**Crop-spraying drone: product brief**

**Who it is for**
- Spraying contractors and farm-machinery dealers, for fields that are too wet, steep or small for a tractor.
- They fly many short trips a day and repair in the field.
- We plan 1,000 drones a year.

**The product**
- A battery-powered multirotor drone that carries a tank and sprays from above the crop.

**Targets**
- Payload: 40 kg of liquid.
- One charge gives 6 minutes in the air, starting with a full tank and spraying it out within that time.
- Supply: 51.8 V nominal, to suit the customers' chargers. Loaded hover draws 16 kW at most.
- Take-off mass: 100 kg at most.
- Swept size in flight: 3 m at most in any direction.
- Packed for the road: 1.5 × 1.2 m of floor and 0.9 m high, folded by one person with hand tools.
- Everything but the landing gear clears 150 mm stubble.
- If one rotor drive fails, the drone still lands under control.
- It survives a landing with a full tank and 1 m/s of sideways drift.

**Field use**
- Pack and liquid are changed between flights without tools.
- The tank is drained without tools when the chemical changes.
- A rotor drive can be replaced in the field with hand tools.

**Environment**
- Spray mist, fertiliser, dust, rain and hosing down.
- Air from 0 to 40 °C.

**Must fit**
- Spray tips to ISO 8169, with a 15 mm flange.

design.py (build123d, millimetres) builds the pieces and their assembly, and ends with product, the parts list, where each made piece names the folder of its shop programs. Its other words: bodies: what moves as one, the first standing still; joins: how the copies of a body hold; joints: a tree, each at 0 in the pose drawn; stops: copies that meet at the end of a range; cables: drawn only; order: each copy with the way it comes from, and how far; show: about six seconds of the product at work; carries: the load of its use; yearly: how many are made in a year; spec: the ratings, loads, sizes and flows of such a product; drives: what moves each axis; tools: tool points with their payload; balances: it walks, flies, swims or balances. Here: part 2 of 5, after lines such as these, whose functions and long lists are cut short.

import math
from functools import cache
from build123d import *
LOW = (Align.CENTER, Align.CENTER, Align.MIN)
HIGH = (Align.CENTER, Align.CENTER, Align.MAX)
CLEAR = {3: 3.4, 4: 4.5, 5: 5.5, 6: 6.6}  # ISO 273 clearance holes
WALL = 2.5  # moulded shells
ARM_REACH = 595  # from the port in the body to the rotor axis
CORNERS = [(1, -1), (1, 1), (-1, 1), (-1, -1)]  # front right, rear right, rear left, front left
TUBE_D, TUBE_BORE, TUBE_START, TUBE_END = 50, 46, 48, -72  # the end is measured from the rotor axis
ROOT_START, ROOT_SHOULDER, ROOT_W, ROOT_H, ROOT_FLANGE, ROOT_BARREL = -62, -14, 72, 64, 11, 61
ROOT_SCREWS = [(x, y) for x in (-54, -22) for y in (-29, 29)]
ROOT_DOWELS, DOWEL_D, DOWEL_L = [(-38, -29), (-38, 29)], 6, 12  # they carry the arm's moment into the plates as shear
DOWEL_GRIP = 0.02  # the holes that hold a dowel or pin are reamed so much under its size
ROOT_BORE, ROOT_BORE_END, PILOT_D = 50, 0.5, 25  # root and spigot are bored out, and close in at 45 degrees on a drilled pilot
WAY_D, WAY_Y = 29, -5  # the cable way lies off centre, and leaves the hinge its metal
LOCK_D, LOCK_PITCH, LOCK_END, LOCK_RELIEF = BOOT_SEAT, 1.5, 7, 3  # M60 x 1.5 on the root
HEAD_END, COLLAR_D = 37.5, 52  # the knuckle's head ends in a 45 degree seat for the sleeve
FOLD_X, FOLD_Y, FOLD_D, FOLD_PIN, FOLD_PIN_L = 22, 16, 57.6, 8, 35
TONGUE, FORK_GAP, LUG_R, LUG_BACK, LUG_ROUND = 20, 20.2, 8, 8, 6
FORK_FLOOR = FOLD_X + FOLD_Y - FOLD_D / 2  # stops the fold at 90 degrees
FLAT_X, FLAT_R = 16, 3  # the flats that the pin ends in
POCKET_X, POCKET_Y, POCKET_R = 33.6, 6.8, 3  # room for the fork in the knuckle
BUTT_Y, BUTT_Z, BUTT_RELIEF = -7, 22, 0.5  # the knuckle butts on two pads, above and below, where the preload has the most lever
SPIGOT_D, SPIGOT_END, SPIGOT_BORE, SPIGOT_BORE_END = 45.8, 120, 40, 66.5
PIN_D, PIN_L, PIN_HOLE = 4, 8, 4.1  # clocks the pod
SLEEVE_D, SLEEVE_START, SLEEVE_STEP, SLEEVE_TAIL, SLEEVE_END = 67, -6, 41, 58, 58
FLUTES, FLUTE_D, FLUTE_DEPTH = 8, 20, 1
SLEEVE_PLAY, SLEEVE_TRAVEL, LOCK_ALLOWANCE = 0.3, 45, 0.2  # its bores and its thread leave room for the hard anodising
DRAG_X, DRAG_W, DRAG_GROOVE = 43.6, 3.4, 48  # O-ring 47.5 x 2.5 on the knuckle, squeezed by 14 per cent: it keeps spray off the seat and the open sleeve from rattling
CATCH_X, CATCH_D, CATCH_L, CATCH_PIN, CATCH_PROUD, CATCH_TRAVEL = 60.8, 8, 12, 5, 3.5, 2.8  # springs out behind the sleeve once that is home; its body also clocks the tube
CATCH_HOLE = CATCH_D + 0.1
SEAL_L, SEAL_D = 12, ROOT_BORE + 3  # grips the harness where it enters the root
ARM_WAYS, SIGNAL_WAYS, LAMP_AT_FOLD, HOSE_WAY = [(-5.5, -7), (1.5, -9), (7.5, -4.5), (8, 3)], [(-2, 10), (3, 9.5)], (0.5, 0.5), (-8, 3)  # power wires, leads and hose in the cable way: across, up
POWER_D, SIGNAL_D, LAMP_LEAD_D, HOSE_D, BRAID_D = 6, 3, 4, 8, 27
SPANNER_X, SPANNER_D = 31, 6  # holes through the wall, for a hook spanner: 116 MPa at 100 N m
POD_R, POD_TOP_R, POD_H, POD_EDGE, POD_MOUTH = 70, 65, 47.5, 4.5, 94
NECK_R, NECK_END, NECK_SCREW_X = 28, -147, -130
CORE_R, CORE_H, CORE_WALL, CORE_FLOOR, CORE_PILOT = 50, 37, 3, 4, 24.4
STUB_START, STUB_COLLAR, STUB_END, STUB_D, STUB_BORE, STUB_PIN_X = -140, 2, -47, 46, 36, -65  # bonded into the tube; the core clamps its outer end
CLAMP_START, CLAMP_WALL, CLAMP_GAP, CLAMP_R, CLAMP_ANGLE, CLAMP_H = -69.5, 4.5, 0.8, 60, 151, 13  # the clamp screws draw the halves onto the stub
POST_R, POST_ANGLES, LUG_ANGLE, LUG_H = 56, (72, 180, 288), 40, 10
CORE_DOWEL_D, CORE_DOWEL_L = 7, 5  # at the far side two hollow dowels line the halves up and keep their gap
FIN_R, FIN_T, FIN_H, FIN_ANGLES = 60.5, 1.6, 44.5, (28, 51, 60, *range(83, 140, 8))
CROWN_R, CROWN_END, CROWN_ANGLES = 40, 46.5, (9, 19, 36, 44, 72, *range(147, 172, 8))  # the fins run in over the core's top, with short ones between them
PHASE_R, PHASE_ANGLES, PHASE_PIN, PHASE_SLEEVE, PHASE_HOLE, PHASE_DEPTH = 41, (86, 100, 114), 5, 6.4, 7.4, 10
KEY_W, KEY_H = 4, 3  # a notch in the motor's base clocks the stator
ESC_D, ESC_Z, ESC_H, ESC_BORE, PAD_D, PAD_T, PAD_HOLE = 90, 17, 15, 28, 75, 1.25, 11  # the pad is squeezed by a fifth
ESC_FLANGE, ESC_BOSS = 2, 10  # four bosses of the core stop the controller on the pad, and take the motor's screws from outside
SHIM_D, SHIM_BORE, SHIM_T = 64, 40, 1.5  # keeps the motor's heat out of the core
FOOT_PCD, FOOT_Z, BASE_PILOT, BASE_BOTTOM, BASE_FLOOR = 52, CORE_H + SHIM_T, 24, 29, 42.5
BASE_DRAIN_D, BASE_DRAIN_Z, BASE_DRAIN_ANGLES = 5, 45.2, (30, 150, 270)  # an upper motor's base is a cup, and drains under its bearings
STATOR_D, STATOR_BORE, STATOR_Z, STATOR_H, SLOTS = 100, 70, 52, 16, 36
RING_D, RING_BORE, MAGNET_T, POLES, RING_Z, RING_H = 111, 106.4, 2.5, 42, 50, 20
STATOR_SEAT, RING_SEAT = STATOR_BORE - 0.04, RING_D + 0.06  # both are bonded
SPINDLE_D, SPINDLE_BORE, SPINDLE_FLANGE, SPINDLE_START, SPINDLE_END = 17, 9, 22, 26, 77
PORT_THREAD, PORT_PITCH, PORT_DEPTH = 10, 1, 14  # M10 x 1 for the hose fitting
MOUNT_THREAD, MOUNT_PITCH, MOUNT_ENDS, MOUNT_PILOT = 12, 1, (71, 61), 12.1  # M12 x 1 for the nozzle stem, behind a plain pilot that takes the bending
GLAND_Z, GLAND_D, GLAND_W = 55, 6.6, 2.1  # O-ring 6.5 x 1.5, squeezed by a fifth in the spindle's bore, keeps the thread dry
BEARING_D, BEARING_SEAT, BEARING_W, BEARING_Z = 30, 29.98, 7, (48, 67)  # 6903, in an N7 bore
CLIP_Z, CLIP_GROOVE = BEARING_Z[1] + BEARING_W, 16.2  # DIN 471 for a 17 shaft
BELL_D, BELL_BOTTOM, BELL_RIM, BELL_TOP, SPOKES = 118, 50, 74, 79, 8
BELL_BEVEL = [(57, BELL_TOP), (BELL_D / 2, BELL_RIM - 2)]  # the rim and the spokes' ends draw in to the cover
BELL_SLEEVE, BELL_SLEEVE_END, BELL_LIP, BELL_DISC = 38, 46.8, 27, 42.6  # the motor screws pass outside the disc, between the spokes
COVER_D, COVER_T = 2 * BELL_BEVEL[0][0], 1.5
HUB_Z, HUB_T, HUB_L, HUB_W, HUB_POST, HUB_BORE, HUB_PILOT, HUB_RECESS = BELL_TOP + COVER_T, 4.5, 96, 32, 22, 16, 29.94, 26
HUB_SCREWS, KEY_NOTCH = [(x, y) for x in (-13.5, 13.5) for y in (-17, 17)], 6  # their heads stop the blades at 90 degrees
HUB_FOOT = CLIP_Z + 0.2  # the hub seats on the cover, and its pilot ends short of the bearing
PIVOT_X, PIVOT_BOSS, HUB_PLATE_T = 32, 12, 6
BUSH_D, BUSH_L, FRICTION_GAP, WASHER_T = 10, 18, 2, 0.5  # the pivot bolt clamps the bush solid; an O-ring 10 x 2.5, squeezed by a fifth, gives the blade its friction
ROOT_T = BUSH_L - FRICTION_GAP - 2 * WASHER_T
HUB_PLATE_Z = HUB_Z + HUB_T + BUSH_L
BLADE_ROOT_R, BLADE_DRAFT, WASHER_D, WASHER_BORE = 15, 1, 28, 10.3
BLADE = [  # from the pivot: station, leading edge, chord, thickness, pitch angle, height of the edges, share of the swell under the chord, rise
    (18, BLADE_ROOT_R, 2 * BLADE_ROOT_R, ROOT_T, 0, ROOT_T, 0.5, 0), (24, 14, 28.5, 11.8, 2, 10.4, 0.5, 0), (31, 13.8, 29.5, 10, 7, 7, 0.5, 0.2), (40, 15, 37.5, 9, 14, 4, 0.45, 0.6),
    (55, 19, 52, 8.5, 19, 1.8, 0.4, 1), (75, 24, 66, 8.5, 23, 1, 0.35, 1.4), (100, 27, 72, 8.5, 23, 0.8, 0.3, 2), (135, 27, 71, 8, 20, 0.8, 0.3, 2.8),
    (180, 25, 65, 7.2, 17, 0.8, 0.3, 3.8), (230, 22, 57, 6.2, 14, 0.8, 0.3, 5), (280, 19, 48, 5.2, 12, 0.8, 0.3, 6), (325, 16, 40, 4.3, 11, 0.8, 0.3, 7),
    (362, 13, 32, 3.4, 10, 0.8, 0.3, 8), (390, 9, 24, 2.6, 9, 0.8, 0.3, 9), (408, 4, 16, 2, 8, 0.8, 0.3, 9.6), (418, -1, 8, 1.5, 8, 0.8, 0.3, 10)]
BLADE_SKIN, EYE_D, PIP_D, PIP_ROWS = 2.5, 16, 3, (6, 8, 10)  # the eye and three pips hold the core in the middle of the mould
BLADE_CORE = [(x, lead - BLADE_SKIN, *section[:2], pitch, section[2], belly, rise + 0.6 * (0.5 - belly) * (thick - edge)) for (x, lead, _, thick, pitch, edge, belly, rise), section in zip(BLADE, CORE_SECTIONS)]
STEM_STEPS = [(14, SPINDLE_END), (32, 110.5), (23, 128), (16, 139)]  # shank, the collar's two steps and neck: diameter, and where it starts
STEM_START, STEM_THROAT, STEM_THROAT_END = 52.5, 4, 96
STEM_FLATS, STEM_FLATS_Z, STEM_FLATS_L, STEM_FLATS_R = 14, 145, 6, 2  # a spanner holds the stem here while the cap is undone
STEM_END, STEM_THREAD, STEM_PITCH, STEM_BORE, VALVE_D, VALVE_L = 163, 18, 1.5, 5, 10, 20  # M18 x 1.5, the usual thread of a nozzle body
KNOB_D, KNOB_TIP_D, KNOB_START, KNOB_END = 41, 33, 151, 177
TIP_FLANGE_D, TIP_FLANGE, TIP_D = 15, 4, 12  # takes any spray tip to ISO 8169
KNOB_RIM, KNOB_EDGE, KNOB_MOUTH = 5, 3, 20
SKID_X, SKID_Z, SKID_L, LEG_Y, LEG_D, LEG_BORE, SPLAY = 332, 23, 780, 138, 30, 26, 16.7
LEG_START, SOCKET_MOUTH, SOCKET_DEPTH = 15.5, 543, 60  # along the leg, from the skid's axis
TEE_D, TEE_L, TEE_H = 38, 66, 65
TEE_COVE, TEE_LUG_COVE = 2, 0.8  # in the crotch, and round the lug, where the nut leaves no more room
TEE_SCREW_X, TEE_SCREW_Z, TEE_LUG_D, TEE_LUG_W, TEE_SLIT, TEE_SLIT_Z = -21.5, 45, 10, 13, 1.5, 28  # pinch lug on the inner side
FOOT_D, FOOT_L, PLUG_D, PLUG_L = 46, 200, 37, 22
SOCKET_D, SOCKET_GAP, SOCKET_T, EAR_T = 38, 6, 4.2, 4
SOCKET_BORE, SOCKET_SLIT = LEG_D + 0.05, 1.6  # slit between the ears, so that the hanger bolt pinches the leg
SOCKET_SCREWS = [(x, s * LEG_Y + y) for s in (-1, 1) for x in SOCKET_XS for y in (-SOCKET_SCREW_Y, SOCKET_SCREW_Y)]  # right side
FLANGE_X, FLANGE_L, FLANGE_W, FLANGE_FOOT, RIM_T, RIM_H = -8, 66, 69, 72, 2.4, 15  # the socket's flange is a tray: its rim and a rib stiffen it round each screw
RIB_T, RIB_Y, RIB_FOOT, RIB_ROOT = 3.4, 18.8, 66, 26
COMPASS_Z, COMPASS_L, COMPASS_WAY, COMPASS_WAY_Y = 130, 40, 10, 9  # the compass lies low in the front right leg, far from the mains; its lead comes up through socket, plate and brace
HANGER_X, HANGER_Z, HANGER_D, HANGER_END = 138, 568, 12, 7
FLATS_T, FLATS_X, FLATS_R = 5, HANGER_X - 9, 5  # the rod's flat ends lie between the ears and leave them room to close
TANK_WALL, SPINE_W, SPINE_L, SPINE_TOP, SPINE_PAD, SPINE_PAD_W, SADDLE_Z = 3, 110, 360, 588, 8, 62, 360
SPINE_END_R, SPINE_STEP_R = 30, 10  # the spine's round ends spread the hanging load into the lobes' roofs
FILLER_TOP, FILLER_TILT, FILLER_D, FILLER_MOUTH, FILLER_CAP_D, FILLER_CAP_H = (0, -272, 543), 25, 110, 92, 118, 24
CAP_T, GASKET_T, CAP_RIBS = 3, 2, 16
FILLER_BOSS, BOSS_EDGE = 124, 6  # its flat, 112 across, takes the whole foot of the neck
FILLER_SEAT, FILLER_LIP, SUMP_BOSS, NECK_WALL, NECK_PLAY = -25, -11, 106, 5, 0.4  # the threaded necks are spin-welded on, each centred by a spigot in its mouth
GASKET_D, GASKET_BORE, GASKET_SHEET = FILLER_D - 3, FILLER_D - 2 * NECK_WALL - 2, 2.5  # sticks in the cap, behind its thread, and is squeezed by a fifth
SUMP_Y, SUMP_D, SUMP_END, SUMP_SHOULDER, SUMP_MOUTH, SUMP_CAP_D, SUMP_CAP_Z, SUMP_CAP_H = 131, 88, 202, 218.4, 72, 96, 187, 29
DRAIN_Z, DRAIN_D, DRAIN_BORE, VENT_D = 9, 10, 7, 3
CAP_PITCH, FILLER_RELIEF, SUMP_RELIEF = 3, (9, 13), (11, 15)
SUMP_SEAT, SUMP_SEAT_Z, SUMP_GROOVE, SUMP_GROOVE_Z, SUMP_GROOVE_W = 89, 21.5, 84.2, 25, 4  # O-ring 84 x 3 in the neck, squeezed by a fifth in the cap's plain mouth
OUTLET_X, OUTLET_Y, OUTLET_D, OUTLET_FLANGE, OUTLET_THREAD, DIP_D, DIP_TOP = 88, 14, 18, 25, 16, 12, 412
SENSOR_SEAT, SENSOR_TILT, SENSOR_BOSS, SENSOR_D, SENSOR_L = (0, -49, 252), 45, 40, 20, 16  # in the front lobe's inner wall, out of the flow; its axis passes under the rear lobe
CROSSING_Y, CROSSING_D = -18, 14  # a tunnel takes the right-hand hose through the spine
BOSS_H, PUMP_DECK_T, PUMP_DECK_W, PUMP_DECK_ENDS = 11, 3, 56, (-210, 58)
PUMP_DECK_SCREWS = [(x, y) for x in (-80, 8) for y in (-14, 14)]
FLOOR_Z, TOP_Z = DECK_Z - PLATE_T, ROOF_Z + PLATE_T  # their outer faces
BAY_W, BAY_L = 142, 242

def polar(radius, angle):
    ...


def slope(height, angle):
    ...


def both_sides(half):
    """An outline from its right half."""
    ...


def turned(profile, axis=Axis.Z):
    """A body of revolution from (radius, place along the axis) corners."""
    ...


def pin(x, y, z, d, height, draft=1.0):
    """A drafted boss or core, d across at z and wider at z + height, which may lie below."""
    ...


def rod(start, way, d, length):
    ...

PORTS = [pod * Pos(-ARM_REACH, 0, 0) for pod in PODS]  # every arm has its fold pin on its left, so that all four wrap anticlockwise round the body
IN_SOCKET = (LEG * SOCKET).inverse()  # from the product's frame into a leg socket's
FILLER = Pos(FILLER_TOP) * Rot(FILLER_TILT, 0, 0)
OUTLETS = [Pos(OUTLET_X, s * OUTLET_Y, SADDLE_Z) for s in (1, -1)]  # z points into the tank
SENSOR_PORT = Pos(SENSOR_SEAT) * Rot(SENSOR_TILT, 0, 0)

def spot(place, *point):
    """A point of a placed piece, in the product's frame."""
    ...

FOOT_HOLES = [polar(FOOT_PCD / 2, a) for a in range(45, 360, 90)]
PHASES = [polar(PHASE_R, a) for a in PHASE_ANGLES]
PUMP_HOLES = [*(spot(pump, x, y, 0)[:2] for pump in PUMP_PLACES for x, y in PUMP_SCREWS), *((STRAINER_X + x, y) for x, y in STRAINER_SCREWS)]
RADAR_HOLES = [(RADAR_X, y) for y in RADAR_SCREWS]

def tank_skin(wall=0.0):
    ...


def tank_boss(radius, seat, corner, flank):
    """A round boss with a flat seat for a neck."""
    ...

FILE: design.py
@cache
def tank_form(depth):
    """The closed tank as it leaves the mould, so far under its outer face."""
    ends = [(SPINE_W / 2 + SPINE_PAD, SPINE_L / 2), (SPINE_W / 2 + SPINE_PAD, SPINE_L / 2 - SPINE_PAD_W), (SPINE_W / 2, SPINE_L / 2 - SPINE_PAD_W - SPINE_PAD)]
    with BuildPart() as spine:  # widens round the hanger rods
        with BuildSketch(Plane.XY.offset(SPINE_TOP - depth)) as outline:
            Polygon(*both_sides([*((x, -y) for x, y in ends), *ends[::-1]]), align=None)
            fillet([v for v in outline.vertices() if abs(v.Y) < SPINE_L / 2 - 1], SPINE_STEP_R)
            fillet([v for v in outline.vertices() if abs(v.Y) > SPINE_L / 2 - 1], SPINE_END_R)
            if depth:
                offset(amount=-depth)
        extrude(amount=-62)
        fillet(spine.edges().group_by(Axis.Z)[-1], 8 - depth)
    filler = tank_boss(FILLER_BOSS / 2 - depth, FILLER_SEAT - depth, BOSS_EDGE - depth, [(FILLER_BOSS / 2 - depth, -34), (FILLER_D / 2 - 21 - depth, -112)])
    sump = tank_boss(SUMP_BOSS / 2 - depth, SUMP_SHOULDER + depth, BOSS_EDGE - depth, [(SUMP_BOSS / 2 - depth, 275)])
    with BuildPart() as part:
        add(tank_skin(depth))
        add([spine.part, FILLER * Rot(0, 0, 90) * filler, *(Pos(0, y, 0) * sump for y in (-SUMP_Y, SUMP_Y))])
        fillet(part.edges(Select.NEW), 5 + depth)
        add(SENSOR_PORT * tank_boss(SENSOR_BOSS / 2 - depth, depth, 6.5 - depth, [(SENSOR_BOSS / 2 - depth, 70)]))
        fillet(part.edges(Select.NEW), 3 + depth)
        add([rod((-70, y, HANGER_Z), (1, 0, 0), d + 2 * depth, 140) for y, d in ((-LEG_Y, HANGER_D + 0.6), (LEG_Y, HANGER_D + 0.6), (CROSSING_Y, CROSSING_D))], mode=Mode.SUBTRACT)
        fillet(part.edges(Select.NEW).filter_by(GeomType.CIRCLE), 5.5 - depth)
    return part.part


@cache
def make_tank():
    mouths = [FILLER * rod((0, 0, FILLER_SEAT + 1), (0, 0, -1), FILLER_MOUTH, 6), *(rod((0, y, SUMP_SHOULDER - 1), (0, 0, 1), SUMP_MOUTH, 6) for y in (-SUMP_Y, SUMP_Y))]
    ports = [port * rod((0, 0, -1), (0, 0, 1), OUTLET_D, 6) for port in (*OUTLETS, SENSOR_PORT)]
    with BuildPart() as part:
        add(tank_form(0))
        add([tank_form(TANK_WALL), *mouths, *ports], mode=Mode.SUBTRACT)
    return part.part


def cap_minor(thread_d):
    return thread_d - 1.1 * CAP_PITCH


def screw_cap(outside, thread_d, height):
    """A ribbed cup as it is moulded, its closed end on z = 0 and its mouth up."""
    r, bore = outside / 2 - 0.8, cap_minor(thread_d) / 2
    with BuildPart() as part:
        add(turned([(0, 0), (r - 1.5, 0), (r - 0.3, 1.2), (r + 0.2, height), (bore, height), (bore - slope(height - CAP_T, 0.6), CAP_T), (0, CAP_T)]))
        add([pin(*polar(r - 0.7, (k + 0.5) * 360 / CAP_RIBS), 2, 2.4, height - 2, 1.2) for k in range(CAP_RIBS)])
    return part.part


def cap_thread(thread_d, height, relief):
    """What the lathe takes out of a cap: the thread, and the relief at its inner end."""
    r, (start, end) = thread_d / 2, relief
    return turned([(r - 4, start), (r + 0.2, start), (r + 0.2, end), (r, end), (r, height), (r - 4, height)])


@cache
def filler_cap_moulding():
    with BuildPart() as part:
        add(screw_cap(FILLER_CAP_D, FILLER_D, FILLER_CAP_H))
        add(pin(0, 0, CAP_T + 6, 10, -6))  # seat of the vent valve
        add([pin(0, 0, 1.5, 5.9, 10, 0.7), rod((0, 0, 0), (0, 0, 1), VENT_D, 2)], mode=Mode.SUBTRACT)
    return part.part


@cache
def make_filler_cap():
    with BuildPart() as part:
        add(filler_cap_moulding())
        add(cap_thread(FILLER_D, FILLER_CAP_H, FILLER_RELIEF), mode=Mode.SUBTRACT)
    return part.part


@cache
def sump_cap_moulding():
    return screw_cap(SUMP_CAP_D, SUMP_D, SUMP_CAP_H)


SUMP_MOUTH_LINE = [(SUMP_SEAT / 2 + 0.6, SUMP_CAP_H), (SUMP_SEAT / 2, SUMP_CAP_H - 1.5), (SUMP_SEAT / 2, SUMP_SEAT_Z)]  # lead-in, and the seal's seat


@cache
def make_sump_cap():
    with BuildPart() as part:
        add(sump_cap_moulding())
        add([cap_thread(SUMP_D, SUMP_CAP_H, SUMP_RELIEF), rod((0, SUMP_D / 2 - 4, DRAIN_Z), (0, 1, 0), DRAIN_D, 10)], mode=Mode.SUBTRACT)
        add(turned([(0, SUMP_CAP_H), *SUMP_MOUTH_LINE, (0, SUMP_SEAT_Z)]), mode=Mode.SUBTRACT)
    return part.part


@cache
def make_filler_gasket():
    with BuildPart() as part:
        with BuildSketch():
            Circle(GASKET_D / 2)
            Circle(GASKET_BORE / 2, mode=Mode.SUBTRACT)
        extrude(amount=GASKET_SHEET)
    return part.part


@cache
def make_hanger_rod():
    with BuildPart() as part:
        add(rod((-HANGER_X - HANGER_END, 0, 0), (1, 0, 0), HANGER_D, 2 * (HANGER_X + HANGER_END)))
        with BuildSketch():
            with GridLocations(2 * (FLATS_X + HANGER_D), FLATS_T + 2 * FLATS_R, 2, 2):
                SlotCenterToCenter(2 * HANGER_D, 2 * FLATS_R)
        extrude(amount=HANGER_D, both=True, mode=Mode.SUBTRACT)
        add([rod((x, -10, 0), (0, 1, 0), 5.2, 20) for x in (-HANGER_X, HANGER_X)], mode=Mode.SUBTRACT)
    return part.part


SPACER_L, SPACER_D, SPACER_FLANGE = 71.7 - SPINE_PAD, 15.5, 23.6


@cache
def make_tank_spacer():
    """Keeps the tank in the middle of its hanger rod."""
    r, lean = HANGER_D / 2 + 0.15, slope(SPACER_L, 0.6)
    with BuildPart() as part:
        add(turned([(r + lean, 0), (SPACER_FLANGE / 2, 0), (SPACER_FLANGE / 2 - 0.05, 2), (SPACER_D / 2 + lean + 0.8, 2), (SPACER_D / 2 + lean, 3), (SPACER_D / 2, SPACER_L), (r, SPACER_L)]))
    return part.part


@cache
def make_pump_deck():
    start, end = PUMP_DECK_ENDS
    with BuildPart() as part:
        with BuildSketch():
            with Locations(((start + end) / 2, 0)):
                RectangleRounded(end - start, PUMP_DECK_W, 6)
            for points, size in ((PUMP_DECK_SCREWS, 5), (PUMP_HOLES, 4), (RADAR_HOLES, 3)):
                with Locations(points):
                    Circle(CLEAR[size] / 2, mode=Mode.SUBTRACT)
        extrude(amount=PUMP_DECK_T)
    return part.part


# ---------------------------------------------------------------- arm fold; x runs out along the arm from its port
def lug_end(way):
    """The half section of a hinge half's rounded end; way is 1 on the root and -1 on the knuckle."""
    r, y = LUG_R * math.sqrt(0.5), FOLD_D / 2 - LUG_R
    return Edge.make_three_point_arc((FOLD_X, FOLD_D / 2), (FOLD_X + way * r, y + r), (FOLD_X + way * LUG_R, y))


def past_butt(way, width):
    """All that lies past the butt face but a lug of that width; the harness bends over the lug's rounded back."""
    with BuildPart() as part:
        with Locations((FOLD_X + way * LUG_R, 0, 0)):
            Box(2 * LUG_R, 80, 80)
        with BuildSketch() as lug:
            with Locations((FOLD_X + way * LUG_R / 2, LUG_BACK)):
                Rectangle(LUG_R, 30, align=(Align.CENTER, Align.MIN))
            fillet(lug.vertices().sort_by_distance((FOLD_X + way * LUG_R, LUG_BACK))[0], LUG_ROUND)
        extrude(amount=width / 2, both=True, mode=Mode.SUBTRACT)
    return part.part


def bored_out(d, mouth, end):
    """A bore's corners, from its chamfered mouth to the floor of its pilot."""
    r, way = d / 2, math.copysign(1, end - mouth)
    return [(r + 1, mouth), (r, mouth + way), (r, end - way * (1 + (d - PILOT_D) / 2)), (PILOT_D / 2, end - way), (PILOT_D / 2, end)]


def cable_way():
    return rod((ROOT_SHOULDER, WAY_Y, 0), (1, 0, 0), WAY_D, SPIGOT_END)


def root_section():
    """The extrusion: a barrel between two flanges."""
    with BuildSketch() as section:
        Circle(ROOT_BARREL / 2)
        with GridLocations(1, ROOT_H - ROOT_FLANGE, 1, 2):
            RectangleRounded(ROOT_W, ROOT_FLANGE, 2)
        fillet([v for v in section.vertices() if abs(math.hypot(v.X, v.Y) - ROOT_BARREL / 2) < 0.01 and abs(v.Y) > 1], 2)
    return section.sketch


@cache
def make_arm_root():
    end = FOLD_X + LUG_R
    with BuildPart() as part:
        with BuildSketch(Plane.YZ.offset(ROOT_START)):
            add(root_section())
        extrude(amount=ROOT_SHOULDER - ROOT_START)
        with BuildSketch():
            with BuildLine():
                Polyline((end, FOLD_D / 2 - LUG_R), (end, 0), (ROOT_SHOULDER, 0), (ROOT_SHOULDER, LOCK_D / 2), (LOCK_END, LOCK_D / 2), (LOCK_END + (LOCK_D - FOLD_D) / 2, FOLD_D / 2), (FOLD_X, FOLD_D / 2))
                add(lug_end(1))
            make_face()
        revolve(axis=Axis.X)
        add(turned([(0, ROOT_START), *bored_out(ROOT_BORE, ROOT_START, ROOT_BORE_END), (0, ROOT_BORE_END)], Axis.X), mode=Mode.SUBTRACT)
        add([cable_way(), past_butt(1, FOLD_PIN_L)], mode=Mode.SUBTRACT)
        with Locations((FORK_FLOOR, 0, 0)):
            Box(30, 40, FORK_GAP, align=(Align.MIN, Align.MIN, Align.CENTER), mode=Mode.SUBTRACT)
        with BuildSketch(Plane.YZ.offset(FLAT_X)):
            with Locations([(LUG_BACK + 15, s * (FOLD_PIN_L / 2 + 15)) for s in (1, -1)]):
                RectangleRounded(30, 30, FLAT_R)
        extrude(amount=20, mode=Mode.SUBTRACT)
        add(rod((FOLD_X, FOLD_Y, -30), (0, 0, 1), FOLD_PIN, 60), mode=Mode.SUBTRACT)
        add([rod((x, y, s * ROOT_H / 2), (0, 0, -s), d, ROOT_FLANGE + 0.5) for points, d in ((ROOT_SCREWS, 5), (ROOT_DOWELS, DOWEL_D - DOWEL_GRIP)) for x, y in points for s in (1, -1)], mode=Mode.SUBTRACT)
    return part.part

@cache
def make_harness_seal():
    # Takes the pull of the fold off the plugs, and keeps spray out of the body
    # It is slit from the rim to each hole as the harness is laid in
    r, end = SEAL_D / 2, SEAL_L / 2
    ways = [*((at, POWER_D) for at in ARM_WAYS), *((at, SIGNAL_D) for at in SIGNAL_WAYS), (LAMP_AT_FOLD, LAMP_LEAD_D), (HOSE_WAY, HOSE_D)]
    with BuildPart() as part:
        add(turned([(0, -end), (r - 2.5, -end), (r, 3 - end), (r, end - 3), (r - 2.5, end), (0, end)], Axis.X))
        add([rod((-end, WAY_Y + y, z), (1, 0, 0), d - 0.2, SEAL_L) for (y, z), d in ways], mode=Mode.SUBTRACT)
    return part.part


SEAT_END = HEAD_END + (FOLD_D - COLLAR_D) / 2


@cache
def make_knuckle():
    start, collar = FOLD_X - LUG_R, COLLAR_D / 2
    groove = [(DRAG_X + s * DRAG_W / 2, r) for s, r in ((1, collar), (1, DRAG_GROOVE / 2), (-1, DRAG_GROOVE / 2), (-1, collar))]
    with BuildPart() as part:
        with BuildSketch():
            with BuildLine():
                Polyline((start, FOLD_D / 2 - LUG_R), (start, 0), (SPIGOT_END, 0), (SPIGOT_END, SPIGOT_D / 2 - 1), (SPIGOT_END - 1, SPIGOT_D / 2), (TUBE_START, SPIGOT_D / 2),
                         (TUBE_START, collar - 1), (TUBE_START - 1, collar), *groove, (SEAT_END, collar), (HEAD_END, FOLD_D / 2), (FOLD_X, FOLD_D / 2))
                add(lug_end(-1))
            make_face()
        revolve(axis=Axis.X)
        add(turned([(0, SPIGOT_END), *bored_out(SPIGOT_BORE, SPIGOT_END, SPIGOT_BORE_END), (0, SPIGOT_BORE_END)], Axis.X), mode=Mode.SUBTRACT)
        add([cable_way(), past_butt(-1, TONGUE)], mode=Mode.SUBTRACT)
        with BuildSketch(Plane.YZ.offset(FOLD_X)):  # relief, which leaves the tongue and the pads standing
            Rectangle(80, 80)
            with Locations((LUG_BACK + 20, 0)):
                Rectangle(40, TONGUE, mode=Mode.SUBTRACT)
            with Locations([(BUTT_Y + 20, s * (BUTT_Z + 10)) for s in (1, -1)]):
                Rectangle(40, 20, mode=Mode.SUBTRACT)
        extrude(amount=BUTT_RELIEF, mode=Mode.SUBTRACT)
        with BuildSketch(Plane.YZ.offset(POCKET_X)):  # room for the fork, run out into the cable way
            for s in (1, -1):
                with Locations((POCKET_Y + 15, s * (TONGUE / 2 + 15))):
                    Rectangle(30, 30)
                with Locations((POCKET_Y, s * (TONGUE / 2 + POCKET_R))):
                    SlotCenterToCenter(4 * POCKET_R, 2 * POCKET_R)
        extrude(amount=-20, mode=Mode.SUBTRACT)
        add([rod((FOLD_X, FOLD_Y, -TONGUE), (0, 0, 1), FOLD_PIN, 2 * TONGUE), rod((CATCH_X, TUBE_D / 2, 0), (0, -1, 0), CATCH_HOLE, CATCH_L)], mode=Mode.SUBTRACT)
    return part.part


def sleeve_section():
    """The extrusion: a fluted grip."""
    with BuildSketch() as section:
        Circle(SLEEVE_D / 2)
        with PolarLocations((SLEEVE_D + FLUTE_D) / 2 - FLUTE_DEPTH, FLUTES, 180 / FLUTES):
            Circle(FLUTE_D / 2, mode=Mode.SUBTRACT)
    return section.sketch


def sleeve_bore(thread_r):
    """From the mouth: thread, pilot over both halves of the hinge, seat, tail."""
    pilot, tail, back = (FOLD_D + SLEEVE_PLAY) / 2, (COLLAR_D + SLEEVE_PLAY) / 2, SLEEVE_PLAY / 2
    return [(LOCK_D / 2 + 0.5, SLEEVE_START), (thread_r, SLEEVE_START + LOCK_D / 2 + 0.5 - thread_r), (thread_r, LOCK_END + LOCK_RELIEF), (pilot, LOCK_END + LOCK_RELIEF),
            (pilot, HEAD_END - back), (tail, SEAT_END - back), (tail, SLEEVE_END)]


@cache
def make_lock_sleeve():
    """A union nut: it screws onto the root and draws the knuckle's head against it. Thread and seat are hard anodised, and run in molybdenum grease."""
    r, tail, relief = SLEEVE_D / 2, SLEEVE_TAIL / 2, LOCK_D / 2 + 0.2
    with BuildPart() as part:
        with BuildSketch(Plane.YZ.offset(SLEEVE_START)):
            add(sleeve_section())
        extrude(amount=SLEEVE_END - SLEEVE_START)
        add(turned([(r + 1, SLEEVE_STEP - 3), (r - 2, SLEEVE_STEP), (tail, SLEEVE_STEP), (tail, SLEEVE_END - 1), (tail - 1, SLEEVE_END), (r + 1, SLEEVE_END)], Axis.X), mode=Mode.SUBTRACT)
        add(turned([(0, SLEEVE_START), *sleeve_bore(LOCK_D / 2), (0, SLEEVE_END)], Axis.X), mode=Mode.SUBTRACT)
        add(rod((LOCK_END, 0, 0), (1, 0, 0), 2 * relief, LOCK_RELIEF), mode=Mode.SUBTRACT)
        add([rod((SPANNER_X, 0, 0), (0, *polar(1, a)), SPANNER_D, r + 1) for a in range(45, 360, 90)], mode=Mode.SUBTRACT)
    return part.part


@cache
def make_arm_tube():
    with BuildPart() as part:
        with BuildSketch(Plane.YZ.offset(TUBE_START)):
            Circle(TUBE_D / 2)
            Circle(TUBE_BORE / 2, mode=Mode.SUBTRACT)
        extrude(amount=ARM_REACH + TUBE_END - TUBE_START)
        add([rod((CATCH_X, 0, 0), (0, 1, 0), CATCH_HOLE, 30), rod((ARM_REACH + NECK_SCREW_X, 0, -30), (0, 0, 1), 4.2, 60)], mode=Mode.SUBTRACT)
    return part.part


STUB_OUTSIDE = [(SPIGOT_D / 2 - 1, STUB_START), (SPIGOT_D / 2, STUB_START + 1), (SPIGOT_D / 2, TUBE_END), (TUBE_D / 2, TUBE_END),
                (TUBE_D / 2, TUBE_END + STUB_COLLAR), (STUB_D / 2, TUBE_END + STUB_COLLAR), (STUB_D / 2, STUB_END - 0.5), (STUB_D / 2 - 0.5, STUB_END)]


@cache
def make_pod_stub():
    """Its anodised skin and the glue keep the carbon off the pod's metal; x is measured from the rotor axis."""
    r = STUB_BORE / 2
    with BuildPart() as part:
        add(turned([*STUB_OUTSIDE, (r + 1, STUB_END), (r, STUB_END - 1), (r, STUB_START + 1), (r + 1, STUB_START)], Axis.X))
        add([rod((NECK_SCREW_X, 0, 0), (0, 0, -1), 4, 30), rod((STUB_PIN_X, 0, 0), (0, 0, 1), PIN_D - DOWEL_GRIP, 30)], mode=Mode.SUBTRACT)
    return part.part


def half_round(radius, start, end, draft=1.5):
    """The upper half of a round bar along x; its ends lean, for draft."""
    lean = slope(radius, draft)
    side = Face(Wire.make_polygon([(start, -40, 0), (end, -40, 0), (end - lean, -40, radius + 1), (start + lean, -40, radius + 1)]))
    return rod((start, 0, 0), (1, 0, 0), 2 * radius, end - start) & Solid.extrude(side, (0, 80, 0))


def ribs(angles, reach, width, height, draft, start=CORE_R - 2):
    """Ribs from the core's cup out to a circle, so wide at the top."""
    with BuildPart() as part:
        with BuildSketch():
            for angle in angles:
                with PolarLocations((start + reach) / 2, 1, angle):
                    SlotCenterToCenter(reach - start, width + 2 * slope(height, draft))
        extrude(amount=height, taper=draft)
    return part.part.solids()


def core_room(grow=0.0):
    """What the die's core forms inside a core half."""
    r, high = CORE_R - CORE_WALL + grow, CORE_H - CORE_FLOOR + grow
    with BuildPart() as part:
        add(turned([(0, 0), (r, 0), (r - slope(high - 1.5, 2), high - 1.5), (r - slope(high, 2) - 1.5, high), (0, high)]))
        add(half_round(STUB_D / 2 + grow, CLAMP_START - 5, -30))
        with BuildSketch(Plane.YZ.offset(30)) as notch:  # cable way to the lamp
            Polygon((-17, 0), (17, 0), (15, 13), (-15, 13), align=None)
            fillet(notch.vertices().group_by(Axis.Y)[-1], 4)
        extrude(amount=22)
    return part.part


POST_TAP, CORE_LUGS = 9, [(POST_R, LUG_ANGLE, LUG_H, 4), (CLAMP_R, CLAMP_ANGLE, CLAMP_H, 5)]  # radius, angle, height, screw


@cache
def core_casting():
    boss_end = ESC_Z + ESC_FLANGE
    fins, crown = ([s * a for a in angles for s in (1, -1)] for angles in (FIN_ANGLES, CROWN_ANGLES))
    by_pins = [a for a in fins if PHASE_ANGLES[0] - 8 < a < PHASE_ANGLES[-1] + 8]
    with BuildPart() as part:
        Cone(CORE_R, CORE_R - slope(CORE_H, 2), CORE_H, align=LOW)
        fillet(part.edges().group_by(Axis.Z)[-1], 3)
        add(half_round(STUB_D / 2 + CLAMP_WALL, CLAMP_START, -35, 0.6))
        add(ribs(POST_ANGLES, POST_R, 6.4, POD_H - WALL, 1))
        add([*ribs((LUG_ANGLE, -LUG_ANGLE), POST_R, 10.5, LUG_H, 2), *ribs((CLAMP_ANGLE, -CLAMP_ANGLE), CLAMP_R, 10.5, CLAMP_H, 2)])
        add([*ribs([a for a in fins if a not in by_pins], FIN_R, FIN_T, FIN_H, 1, CROWN_R), *ribs(by_pins, FIN_R, FIN_T, FIN_H, 1)])
        add(ribs([0, *crown, 180], CROWN_END, FIN_T, FIN_H, 1, CROWN_R))
        add(core_room(), mode=Mode.SUBTRACT)
        split(bisect_by=Plane.XY.offset(CLAMP_GAP / 2))
        add([pin(x, y, boss_end, ESC_BOSS, CORE_H - 3 - boss_end, 1.2) for x, y in FOOT_HOLES])
        add([pin(x, y, boss_end + 10, 3, -10, 2) for x, y in FOOT_HOLES], mode=Mode.SUBTRACT)
        add([pin(*polar(r, s * a), high, size - 2, -high, 2) for r, a, high, size in CORE_LUGS for s in (1, -1)], mode=Mode.SUBTRACT)
        add([pin(*polar(POST_R, s * LUG_ANGLE), CORE_DOWEL_L / 2, CORE_DOWEL_D + 0.05, -3, 2) for s in (1, -1)], mode=Mode.SUBTRACT)
        add(pin(0, 0, CORE_H, CORE_PILOT, -CORE_FLOOR, 3), mode=Mode.SUBTRACT)
        add([pin(x, y, CORE_H, PHASE_HOLE, -CORE_FLOOR - 2, 3) for x, y in PHASES], mode=Mode.SUBTRACT)
    return part.part


@cache
def make_pod_core():
    """Two of these, face to face, clamp the stub, carry the motors and cool their controllers."""
    with BuildPart() as part:
        add(core_casting())
        add([rod((x, y, ESC_Z), (0, 0, 1), 5, CORE_H - ESC_Z) for x, y in FOOT_HOLES], mode=Mode.SUBTRACT)
        add([rod((*polar(r, s * a), 0), (0, 0, 1), d, high) for r, a, high, size in CORE_LUGS for s, d in ((1, CLEAR[size]), (-1, size))], mode=Mode.SUBTRACT)
        add([rod((*polar(POST_R, a), POD_H - WALL), (0, 0, -1), 3, POST_TAP) for a in POST_ANGLES], mode=Mode.SUBTRACT)
        add(rod((STUB_PIN_X, 0, 10), (0, 0, 1), PIN_HOLE, 20), mode=Mode.SUBTRACT)
    return part.part


@cache
def make_motor_shim():
    with BuildPart() as part:
        with BuildSketch():
            Circle(SHIM_D / 2)
            Circle(SHIM_BORE / 2, mode=Mode.SUBTRACT)
            with Locations(FOOT_HOLES):
                Circle(CLEAR[5] / 2, mode=Mode.SUBTRACT)
        extrude(amount=SHIM_T)
    return part.part


@cache
def make_thermal_pad():
    with BuildPart() as part:
        with BuildSketch():
            Circle(PAD_D / 2)
            Circle(ESC_BORE / 2, mode=Mode.SUBTRACT)
            with Locations(FOOT_HOLES):
                Circle(PAD_HOLE / 2, mode=Mode.SUBTRACT)
        extrude(amount=PAD_T)
    return part.part


def motor_base(stock=0.0):
    """With stock: the casting, its seats drafted and left full."""
    seat, top, boss = STATOR_SEAT / 2, STATOR_Z + STATOR_H, BEARING_Z[0]
    draft = 0.45 * bool(stock)
    bore, pilot = SPINDLE_D / 2 - stock, BASE_PILOT / 2 + stock
    with BuildPart() as part:
        add(turned([(bore - 2 * draft, BASE_BOTTOM - stock), (pilot, BASE_BOTTOM - stock), (pilot + draft, FOOT_Z - stock), (37.6, FOOT_Z - stock), (37, STATOR_Z + stock), (seat + stock + draft, STATOR_Z + stock),
                    *([(seat + stock, top)] if stock else [(seat, top - 0.6), (seat - 0.6, top)]), (32.3, top), (31.5, BASE_FLOOR + 1), (30.5, BASE_FLOOR), (13.5, BASE_FLOOR), (12.5, BASE_FLOOR + 1), (12.3, boss - 2.5),
                    (10.4, boss - 1.5), (10.3, boss + stock), (bore, boss + stock)]))
        add(Rot(0, 0, PHASE_ANGLES[1]) * Pos(0, 0, top - KEY_H) * drafted(8, KEY_W, KEY_H + 1, seat - 1, 2), mode=Mode.SUBTRACT)
        if not stock:
            add([rod((x, y, FOOT_Z), (0, 0, 1), CLEAR[5], BASE_FLOOR - FOOT_Z) for x, y in FOOT_HOLES], mode=Mode.SUBTRACT)
            add([rod((*polar(FOOT_PCD / 2, a), BASE_DRAIN_Z), (*polar(1, a), 0), BASE_DRAIN_D, seat) for a in BASE_DRAIN_ANGLES], mode=Mode.SUBTRACT)
    return part.part


@cache
def make_motor_base():
    return motor_base()


SPINDLE_PRESS = SPINDLE_D + 0.05


MOUNT_MOUTH = [(MOUNT_PILOT / 2 + 0.2, SPINDLE_END), (MOUNT_PILOT / 2, SPINDLE_END - 0.2), (MOUNT_PILOT / 2, MOUNT_ENDS[0])]
MOUNT_FLOOR = [((MOUNT_THREAD - MOUNT_PITCH) / 2, MOUNT_ENDS[1] - 1.7), (SPINDLE_BORE / 2, MOUNT_ENDS[1] - 3.7)]  # leads the O-ring in


@cache
def make_spindle():
    """Stands still; the spray liquid runs through the lower ones."""
    r, press, bore, port = SPINDLE_D / 2, SPINDLE_PRESS / 2, SPINDLE_BORE / 2, PORT_THREAD / 2
    mount = [*MOUNT_MOUTH, *((MOUNT_THREAD / 2, z) for z in MOUNT_ENDS), (MOUNT_FLOOR[0][0], MOUNT_ENDS[1]), *MOUNT_FLOOR]
    with BuildPart() as part:
        add(turned([(port, SPINDLE_START), (SPINDLE_FLANGE / 2, SPINDLE_START), (SPINDLE_FLANGE / 2, BASE_BOTTOM), (press, BASE_BOTTOM), (press, BEARING_Z[0] - 2), (r, BEARING_Z[0] - 1), (r, CLIP_Z),
                    (CLIP_GROOVE / 2, CLIP_Z), (CLIP_GROOVE / 2, CLIP_Z + 1.1), (r, CLIP_Z + 1.1), (r, SPINDLE_END - 0.5), (r - 0.5, SPINDLE_END), *mount,
                    (bore, SPINDLE_START + PORT_DEPTH), (port, SPINDLE_START + PORT_DEPTH)]))
    return part.part


SPACER_H = BEARING_Z[1] - BEARING_Z[0] - BEARING_W
OUTER_SPACER, INNER_SPACER = (BEARING_D - 0.1, 27), (20.5, SPINDLE_D + 0.1)  # outside and bore; faced as a pair, so that no press force crosses the balls


def bearing_spacer(outside, bore):
    with BuildPart() as part:
        Cylinder(outside / 2, SPACER_H, align=LOW)
        Cylinder(bore / 2, SPACER_H, align=LOW, mode=Mode.SUBTRACT)
    return part.part


@cache
def make_bearing_spacer():
    return bearing_spacer(*OUTER_SPACER)


@cache
def make_inner_spacer():
    return bearing_spacer(*INNER_SPACER)


BELL_TAP = 10


def bell(stock=0.0):
    """A rim on eight spokes, which fan air through the windings. With stock: the casting."""
    draft, r, seat = 0.5 * bool(stock), BELL_D / 2 + stock, RING_SEAT / 2 - stock
    top, bore, ring_top = BELL_TOP + stock, BEARING_SEAT / 2, RING_Z + RING_H
    with BuildPart() as part:
        with BuildSketch(Plane.XY.offset(BELL_RIM)):
            Circle(BELL_DISC / 2)
            with Locations(HUB_SCREWS):
                Circle(5)
            with PolarLocations(37.6, SPOKES, 180 / SPOKES):
                RectangleRounded(42, 5.4, 1.5)
        extrude(amount=top - BELL_RIM, taper=3)
        add(turned([(seat, BELL_BOTTOM - stock), (r, BELL_BOTTOM - stock), (r + draft, BELL_RIM), (53, BELL_RIM), (53.2, ring_top - stock), (seat - draft, ring_top - stock)]))
        add(pin(0, 0, BELL_SLEEVE_END, BELL_SLEEVE - 1, BELL_RIM - BELL_SLEEVE_END, 1.2))
        add([pin(x, y, BELL_TOP - BELL_TAP - 3, 9, BELL_TAP + 3 + BELL_RIM - BELL_TOP, 2) for x, y in HUB_SCREWS])
        if stock:
            add(turned([(0, top), (bore - stock, top), (bore - stock - 0.9, BEARING_Z[0] + stock), (BELL_LIP / 2 - stock, BEARING_Z[0] + stock), (BELL_LIP / 2 - stock - 0.1, BELL_SLEEVE_END), (0, BELL_SLEEVE_END)]), mode=Mode.SUBTRACT)
        else:
            add(turned([(0, top), (bore + 0.5, top), (bore, top - 0.5), (bore, BEARING_Z[0]), (BELL_LIP / 2, BEARING_Z[0]), (BELL_LIP / 2, BELL_SLEEVE_END), (0, BELL_SLEEVE_END)]), mode=Mode.SUBTRACT)
            add([rod((x, y, top), (0, 0, -1), 4, BELL_TAP + 3) for x, y in HUB_SCREWS], mode=Mode.SUBTRACT)
            add(turned([*BELL_BEVEL, (r + 1, BELL_BEVEL[1][1]), (r + 1, top)]), mode=Mode.SUBTRACT)
    return part.part


@cache
def make_bell():
    return bell()


COVER_HOLES = [(0, 0, BEARING_D + 0.4), *((x, 0, PIVOT_BOSS + 1.5) for x in (-PIVOT_X, PIVOT_X)), *((x, y, CLEAR[4]) for x, y in HUB_SCREWS)]


def drilled(outline, holes):
    """A flat sketch less its (x, y, diameter) holes."""
    return outline - [Pos(x, y) * Face(Wire.make_circle(d / 2)) for x, y, d in holes]


@cache
def make_motor_cover():
    with BuildPart() as part:
        extrude(drilled(Face(Wire.make_circle(COVER_D / 2)), COVER_HOLES), COVER_T)
    return part.part


def hub(stock=0.0):
    """The lower jaw of the blade fork, with its centre post. With stock: the casting."""
    deck, pilot = HUB_Z + HUB_T, HUB_PILOT / 2 + stock
    with BuildPart() as part:
        with BuildSketch(Plane.XY.offset(HUB_Z)) as outline:
            SlotOverall(HUB_L, HUB_W)
            RectangleRounded(39, 46, 6)
            fillet([v for v in outline.vertices() if abs(v.X) < 20 and abs(abs(v.Y) - HUB_W / 2) < 0.01], 0.9)
        extrude(amount=HUB_T, taper=3)
        add(pin(0, 0, HUB_PLATE_Z, HUB_POST - 0.5, deck - HUB_PLATE_Z, 1.5))
        add([pin(x, 0, CLIP_Z, PIVOT_BOSS - 0.5, HUB_Z - CLIP_Z, 2.5) for x in (-PIVOT_X, PIVOT_X)])
        add(pin(0, 0, HUB_FOOT, 2 * pilot, HUB_Z - HUB_FOOT, 2) if stock else rod((0, 0, HUB_FOOT), (0, 0, 1), 2 * pilot, HUB_Z - HUB_FOOT))
        add(turned([(0, CLIP_Z), (HUB_RECESS / 2, CLIP_Z), (HUB_RECESS / 2 - 0.4, HUB_Z - 1), (HUB_BORE / 2 + 0.8, HUB_Z - 1), (HUB_BORE / 2, HUB_PLATE_Z), (0, HUB_PLATE_Z)]), mode=Mode.SUBTRACT)
        if stock:
            add([pin(x, 0, deck, 3.4, CLIP_Z - deck, 3) for x in (-PIVOT_X, PIVOT_X)], mode=Mode.SUBTRACT)
        else:
            add([rod((x, 0, CLIP_Z), (0, 0, 1), 6, 12) for x in (-PIVOT_X, PIVOT_X)], mode=Mode.SUBTRACT)
            add([rod((x, y, HUB_Z), (0, 0, 1), CLEAR[4], HUB_T) for x, y in HUB_SCREWS], mode=Mode.SUBTRACT)
    return part.part


@cache
def make_hub():
    return hub()


PIVOT_HOLE, SINK_D = 6.1, 13.44  # ISO 10642 M6


def hub_plate_outline():
    with BuildSketch() as outline:
        SlotOverall(HUB_L, HUB_W)
        Circle(HUB_BORE / 2, mode=Mode.SUBTRACT)
        with Locations(HUB_SCREWS):  # a key passes here, so that the hub comes off with its blades
            Circle(KEY_NOTCH / 2, mode=Mode.SUBTRACT)
    return outline.sketch


@cache
def make_hub_plate():
    outline = hub_plate_outline()
    with BuildPart() as part:
        extrude(outline, HUB_PLATE_T, dir=(0, 0, 1))
        with Locations(Plane.XY.offset(HUB_PLATE_T)), GridLocations(2 * PIVOT_X, 1, 2, 1):
            CounterSinkHole(PIVOT_HOLE / 2, SINK_D / 2, counter_sink_angle=90)
    return part.part


def blade_section(row, hand):
    x, lead, chord, thick, pitch, edge, belly, rise = row
    swell, inset = (thick - edge) / 0.75, slope(edge / 2, BLADE_DRAFT) / chord

    def at(share, height):
        y = lead - share * chord
        return x, hand * y, slope(y, pitch) + height + rise

    upper, lower = ([at(share, s * (edge / 2 + lift * part * swell)) for share, lift in ((inset, 0), (inset + 0.02, 1.45), (0.4, 0.45), (1 - inset, 0))] for s, part in ((1, 1 - belly), (-1, belly)))
    nose, tail = at(0, 0), at(1, 0)
    return Wire([Edge.make_line(nose, upper[0]), Edge.make_bezier(*upper), Edge.make_line(upper[-1], tail), Edge.make_line(tail, lower[-1]), Edge.make_bezier(*lower[::-1]), Edge.make_line(lower[0], nose)])


@cache
def blade_loft(hand, core):
    return Solid.make_loft([blade_section(row, hand) for row in (BLADE_CORE if core else BLADE)], ruled=core)


@cache
def blade_form(hand, core=False):
    """The outside of a blade or of its core. x runs out from the pivot; hand 1 turns anticlockwise seen from above."""
    heel, radius, _, thick = (BLADE_CORE if core else BLADE)[0][:4]
    with BuildPart() as part:
        with BuildSketch():
            Circle(radius)
            Rectangle(heel + 2, 2 * radius, align=(Align.MIN, Align.CENTER))
        extrude(amount=thick / 2, taper=BLADE_DRAFT)
        mirror(about=Plane.XY)
        split(bisect_by=Plane.YZ.offset(heel), keep=Keep.BOTTOM)
        add(blade_loft(hand, core))
    return part.part


@cache
def core_with_posts(hand):
    """The eye and the pips narrow both ways from the core's middle, and still stand out of the blade."""
    pips = [(x - 8, hand * (lead - 0.3 * chord), slope(lead - 0.3 * chord, pitch) + rise, PIP_D) for x, lead, chord, _, pitch, _, _, rise in (BLADE_CORE[n] for n in PIP_ROWS)]
    with BuildPart() as part:
        add(blade_form(hand, True))
        add([Pos(x, y, z) * turned([(0, -10), (d / 2 - 0.3, -10), (d / 2, 0), (d / 2 - 0.3, 10), (0, 10)]) for x, y, z, d in ((0, 0, 0, EYE_D), *pips)])
    return part.part


def blade_core(hand):
    with BuildPart() as part:
        add(core_with_posts(hand))
        add(blade_form(hand), mode=Mode.INTERSECT)
        Cylinder((BUSH_D + 0.25) / 2, ROOT_T, mode=Mode.SUBTRACT)
    return part.part


def blade(hand):
    with BuildPart() as part:
        add(blade_form(hand))
        add(core_with_posts(hand), mode=Mode.SUBTRACT)
    return part.part


@cache
def make_anticlockwise_blade_core():
    return blade_core(1)


@cache
def make_clockwise_blade_core():
    return blade_core(-1)


@cache
def make_anticlockwise_blade():
    return blade(1)


@cache
def make_clockwise_blade():
    return blade(-1)


# ---------------------------------------------------------------- nozzle
STEM_MOUNT = (MOUNT_ENDS[1] + 2, MOUNT_ENDS[0] + 0.5)  # its thread runs out in the pilot, without a relief


def stem_shank():
    """From the inner end: the seal's spigot, thread, pilot and shank."""
    spigot, crest, pilot, (shank, seat), (neck, end) = SPINDLE_BORE / 2 - 0.05, MOUNT_THREAD / 2, MOUNT_PILOT / 2 - 0.025, STEM_STEPS[0], STEM_STEPS[-1]
    return [(spigot - 0.4, STEM_START), (spigot, STEM_START + 0.4), (spigot, STEM_MOUNT[0]), (crest - 0.7, STEM_MOUNT[0]), (crest, STEM_MOUNT[0] + 0.7), (crest, STEM_MOUNT[1]), (pilot, STEM_MOUNT[1] + 0.5),
            (pilot, seat), (shank / 2 - 0.2, seat), (shank / 2, seat + 0.2), (shank / 2, end), (neck / 2, end)]


@cache
def make_nozzle_stem():
    """Stainless, like the spindle, and set in it with thread lock. It bears a knock of 400 N on the cap."""
    neck, crest = STEM_STEPS[-1][0] / 2, STEM_THREAD / 2
    with BuildPart() as part:
        add(turned([(STEM_THROAT / 2, STEM_START), *stem_shank(), (neck, KNOB_START), (crest, KNOB_START), (crest, STEM_END - 1), (crest - 1, STEM_END),
                    (VALVE_D / 2, STEM_END), (VALVE_D / 2, STEM_END - VALVE_L), (STEM_BORE / 2, STEM_END - VALVE_L), (STEM_BORE / 2, STEM_THROAT_END), (STEM_THROAT / 2, STEM_THROAT_END - 0.2)]))
        add(ring(SPINDLE_BORE, GLAND_D, GLAND_Z - GLAND_W / 2, GLAND_Z + GLAND_W / 2), mode=Mode.SUBTRACT)
        with BuildSketch(Plane.YZ):
            with Locations((0, STEM_FLATS_Z)), GridLocations(STEM_FLATS + 2 * STEM_FLATS_R, 1, 2, 1):
                SlotCenterToCenter(STEM_FLATS_L, 2 * STEM_FLATS_R, rotation=90)
        extrude(amount=crest, both=True, mode=Mode.SUBTRACT)
    return part.part


COLLAR_BORE, COLLAR_GROOVE, COLLAR_GROOVE_W = STEM_STEPS[0][0] - 0.1, 19, 3


@cache
def make_nozzle_collar():
    """Pressed down the stem's shank onto its neck; it covers the hub's bore."""
    (wide, z1), (narrow, z2), (_, z3) = [(d / 2, z) for d, z in STEM_STEPS[1:]]
    bore, groove = COLLAR_BORE / 2, COLLAR_GROOVE / 2
    with BuildPart() as part:
        add(turned([(bore, z1), (wide - 1, z1), (wide, z1 + 1), (wide, z2 - 1), (wide - 1, z2), (groove, z2), (groove, z2 + COLLAR_GROOVE_W), (narrow, z2 + COLLAR_GROOVE_W), (narrow, z3), (bore + 0.3, z3), (bore, z3 - 0.3)]))
    return part.part


@cache
def make_nozzle_cap():
    thread, floor, r = STEM_THREAD / 2, STEM_END + TIP_FLANGE, KNOB_D / 2
    with BuildPart() as part:
        with BuildSketch(Plane.XZ) as section:
            Polygon((thread, KNOB_START), (r - 1, KNOB_START), (r, KNOB_START + 1), (r, KNOB_START + KNOB_RIM - 1), (r - 1, KNOB_START + KNOB_RIM), (KNOB_TIP_D / 2, KNOB_END), (KNOB_MOUTH / 2, KNOB_END), (TIP_D / 2 + 0.1, floor + 4),
                    (TIP_D / 2 + 0.1, floor), (thread - STEM_PITCH / 2, floor), (thread - STEM_PITCH / 2, STEM_END + 0.5), (thread, STEM_END + 0.5), align=None)
            fillet(section.vertices().group_by(Axis.Y)[-1].sort_by(Axis.X)[-1], KNOB_EDGE)
        revolve(axis=Axis.Z)
    return part.part


# ---------------------------------------------------------------- landing gear; z runs up the leg
def under_plate(drop):
    """All that lies so far under the bottom plate, seen from a leg socket."""
    return IN_SOCKET * Pos(0, 0, FLOOR_Z - drop - 300) * Solid.make_box(600, 400, 300, Plane((-100, -200, 0)))

HANGER_AT = spot(IN_SOCKET, HANGER_X, 0, HANGER_Z)
EAR_OUT = SOCKET_GAP / 2 + EAR_T
EAR_SEAT, HANGER_BOLT_L, NUT_H = EAR_OUT + 0.02, 25, 7.1  # the flanges of bolt and nut bear on the drafted ears


def drafted(width, length, height, x=0.0, draft=0.6):
    """An upright bar that widens upward, or narrows if the draft is negative."""
    with BuildPart() as part:
        with BuildSketch():
            with Locations((x, 0)):
                Rectangle(width, length)
        extrude(amount=height, taper=-draft)
    return part.part


@cache
def socket_moulding():
    high, r = 125, SOCKET_D / 2
    barrel = pin(0, 0, 0, SOCKET_D, high, 0.6)
    with BuildPart() as pocket:
        with BuildSketch(Plane.XY.offset(FLANGE_FOOT)):
            with Locations((FLANGE_X, 0)):
                RectangleRounded(FLANGE_L - 2 * RIM_T, FLANGE_W - 2 * RIM_T, 7 - RIM_T)
        extrude(amount=high - FLANGE_FOOT, taper=0.6)
        add(under_plate(SOCKET_T), mode=Mode.INTERSECT)
    with BuildPart() as flange:
        with BuildSketch(Plane.XY.offset(FLANGE_FOOT)):
            with Locations((FLANGE_X, 0)):
                RectangleRounded(FLANGE_L, FLANGE_W, 7)
        extrude(amount=high - FLANGE_FOOT, taper=-1)
        add([under_plate(RIM_H), pocket.part], mode=Mode.SUBTRACT)
    with BuildPart() as rib:
        with BuildSketch(Plane.XZ):
            inner, outer = FLANGE_X - FLANGE_L / 2 + 1, FLANGE_X + FLANGE_L / 2 - 1
            Polygon((inner - 0.8, high), (inner, 93), (-RIB_ROOT / 2 - 1, RIB_FOOT), (RIB_ROOT / 2 + 1, RIB_FOOT), (outer, 75), (outer + 0.8, high), align=None)
        extrude(amount=RIB_T, both=True)
        add(Pos(0, 0, RIB_FOOT) * drafted(100, RIB_T - slope(high - RIB_FOOT, 0.6), high - RIB_FOOT), mode=Mode.INTERSECT)
    with BuildPart() as ears:  # they carry the tank's hanger rod, and run up to the flange
        with BuildSketch(Plane.XZ):
            Polygon((-10, 0), (-r - 1, 0), (-37.4, 26), (-40.5, high), (-10, high), align=None)
        extrude(amount=EAR_OUT + 2, both=True)
        add(drafted(90, 2 * (EAR_OUT - slope(HANGER_AT[2], 0.55)), high, draft=0.55), mode=Mode.INTERSECT)
        add(drafted(90, SOCKET_GAP + 0.6, high, draft=-0.55), mode=Mode.SUBTRACT)
    with BuildPart() as part:
        add([barrel, ears.part, Pos(0, 0, RIB_FOOT) * drafted(RIB_ROOT, 2 * RIB_Y, high - RIB_FOOT), *(Pos(0, s * RIB_Y, 0) * rib.part for s in (1, -1))])
        add(flange.part)
        add(under_plate(0), mode=Mode.INTERSECT)
        add(pin(0, 0, SOCKET_DEPTH, LEG_D - 1.8, -SOCKET_DEPTH, 0.6), mode=Mode.SUBTRACT)
        add(drafted(r, SOCKET_SLIT + 2 * slope(SOCKET_DEPTH, 0.6), SOCKET_DEPTH - 2, -r, -0.6), mode=Mode.SUBTRACT)
        add([pin(0, 0, SOCKET_DEPTH + 2.5, LEG_D + 3.5, high, 0.7), pin(0, 0, SOCKET_DEPTH, COMPASS_WAY + 2, 3)], mode=Mode.SUBTRACT)
    return part.part


FLANGE_HOLES = [(x, y - LEG_Y) for x, y in SOCKET_SCREWS if y > 0]


@cache
def make_leg_socket():
    with BuildPart() as part:
        add(socket_moulding())
        add([rod((HANGER_AT[0], -20, HANGER_AT[2]), (0, 1, 0), CLEAR[5], 40), rod((0, 0, 0), (0, 0, 1), SOCKET_BORE, SOCKET_DEPTH)], mode=Mode.SUBTRACT)
        add([IN_SOCKET * rod((x, y, FLOOR_Z), (0, 0, -1), CLEAR[5], SOCKET_T + 1) for x, y in FLANGE_HOLES], mode=Mode.SUBTRACT)
    return part.part


TEE_BORE = LEG_D + 0.15


def tee_bores():
    """Both halves of the skid's bore, and the leg's; each widens to its mouth, where the glue goes in."""
    lean = slope(TEE_L / 2, 0.6)
    halves = [Solid.make_cone(TEE_BORE / 2, TEE_BORE / 2 + lean, TEE_L / 2, Plane((0, 0, 0), z_dir=(0, s, 0))) for s in (1, -1)]
    return [*halves, pin(0, 0, 0, LEG_D - 0.2, TEE_H, 0.6)]


@cache
def tee_moulding():
    reach = TEE_LUG_D / 2
    with BuildPart() as lug:
        with BuildSketch(Plane.XZ) as outline:
            Polygon(*((x, TEE_SCREW_Z + z) for x, z in ((-14, -reach - 7), (-14, reach + 7), (TEE_SCREW_X - reach, reach), (TEE_SCREW_X - reach, -reach))), align=None)
            fillet(outline.vertices().group_by(Axis.X)[0], 4)
        extrude(amount=TEE_LUG_W, both=True)
        with BuildSketch():  # drafts the lug's cheeks
            Polygon(*((x, s * (TEE_LUG_W / 2 + slope(x - TEE_SCREW_X, 0.6))) for x, s in ((-30, -1), (0, -1), (0, 1), (-30, 1))), align=None)
        extrude(amount=TEE_H, mode=Mode.INTERSECT)
    with BuildPart() as part:
        add(rod((0, -TEE_L / 2, 0), (0, 1, 0), TEE_D - 0.6, TEE_L))
        Cylinder(TEE_D / 2 - 0.8, TEE_H, align=LOW)
        fillet(part.edges(Select.NEW), TEE_COVE)
        add(lug.part)
        fillet(part.edges(Select.NEW), TEE_LUG_COVE)
        with BuildSketch(Plane.YZ.offset(-12)):
            with Locations((0, TEE_H)):
                SlotOverall(2 * (TEE_H - TEE_SLIT_Z), TEE_SLIT, rotation=90)
        extrude(amount=-20, taper=-1, mode=Mode.SUBTRACT)
        add(tee_bores(), mode=Mode.SUBTRACT)
    return part.part


@cache
def make_tee():
    with BuildPart() as part:
        add(tee_moulding())
        add(rod((TEE_SCREW_X, -TEE_LUG_W, TEE_SCREW_Z), (0, 1, 0), CLEAR[4], 2 * TEE_LUG_W), mode=Mode.SUBTRACT)
    return part.part


@cache
def make_leg():
    with BuildPart() as part:
        with BuildSketch(Plane.XY.offset(LEG_START)):
            Circle(LEG_D / 2)
            Circle(LEG_BORE / 2, mode=Mode.SUBTRACT)
        extrude(amount=SOCKET_MOUTH + SOCKET_DEPTH - LEG_START)
    return part.part


@cache
def make_skid():
    with BuildPart() as part:
        with BuildSketch(Plane.XZ):
            Circle(LEG_D / 2)
            Circle(LEG_BORE / 2, mode=Mode.SUBTRACT)
        extrude(amount=SKID_L / 2, both=True)
    return part.part


FOOT_BORE = LEG_D - 1


@cache
def make_foot_sleeve():
    """z points out of the skid's end."""
    with BuildPart() as part:
        Cylinder(FOOT_D / 2, FOOT_L, align=HIGH)
        fillet(part.edges().filter_by(GeomType.CIRCLE), 4)
        Cylinder(FOOT_BORE / 2, FOOT_L, align=HIGH, mode=Mode.SUBTRACT)
    return part.part


@cache
def make_end_plug():
    with BuildPart() as part:
        Cone(PLUG_D / 2 + 0.3, PLUG_D / 2 - 0.3, PLUG_L, align=LOW)
        fillet(part.edges().group_by(Axis.Z)[-1], 4)
        add(turned([(0, 0), (LEG_BORE / 2 + 0.9, 0), (LEG_BORE / 2 + 0.9, -17), (LEG_BORE / 2 - 1, -20), (0, -20)]))
        add(pin(0, 0, PLUG_L - 6, 11, -PLUG_L - 14), mode=Mode.SUBTRACT)
    return part.part


# ---------------------------------------------------------------- centre frame
def shoulder(sy):
    """The corners of a plate round one arm root, on the right side."""
    port = PORTS[CORNERS.index((1, sy))]
    corners = [(ROOT_START - 12, -1), (ROOT_SHOULDER, -1), (ROOT_SHOULDER, 1), (ROOT_START, 1)]
    return [tuple(round(v, 1) for v in spot(port, x - 0.5, side * sy * (ROOT_W / 2 + 1), 0)[:2]) for x, side in corners][::sy]


def plate(half, windows, holes):
    with BuildSketch() as sketch:
        Polygon(*both_sides(half), align=None)
        fillet(sketch.vertices(), 4)
        RectangleRounded(BAY_W, BAY_L, 4, mode=Mode.SUBTRACT)
        for x, y, w, h in windows:
            with Locations((x, y)):
                RectangleRounded(w, h, 6, mode=Mode.SUBTRACT)
        for points, d in holes:
            with Locations(points):
                Circle(d / 2, mode=Mode.SUBTRACT)
    return sketch.sketch


CLINCH_HOLE, STANDOFF_HOLE = 5.4, 4.2
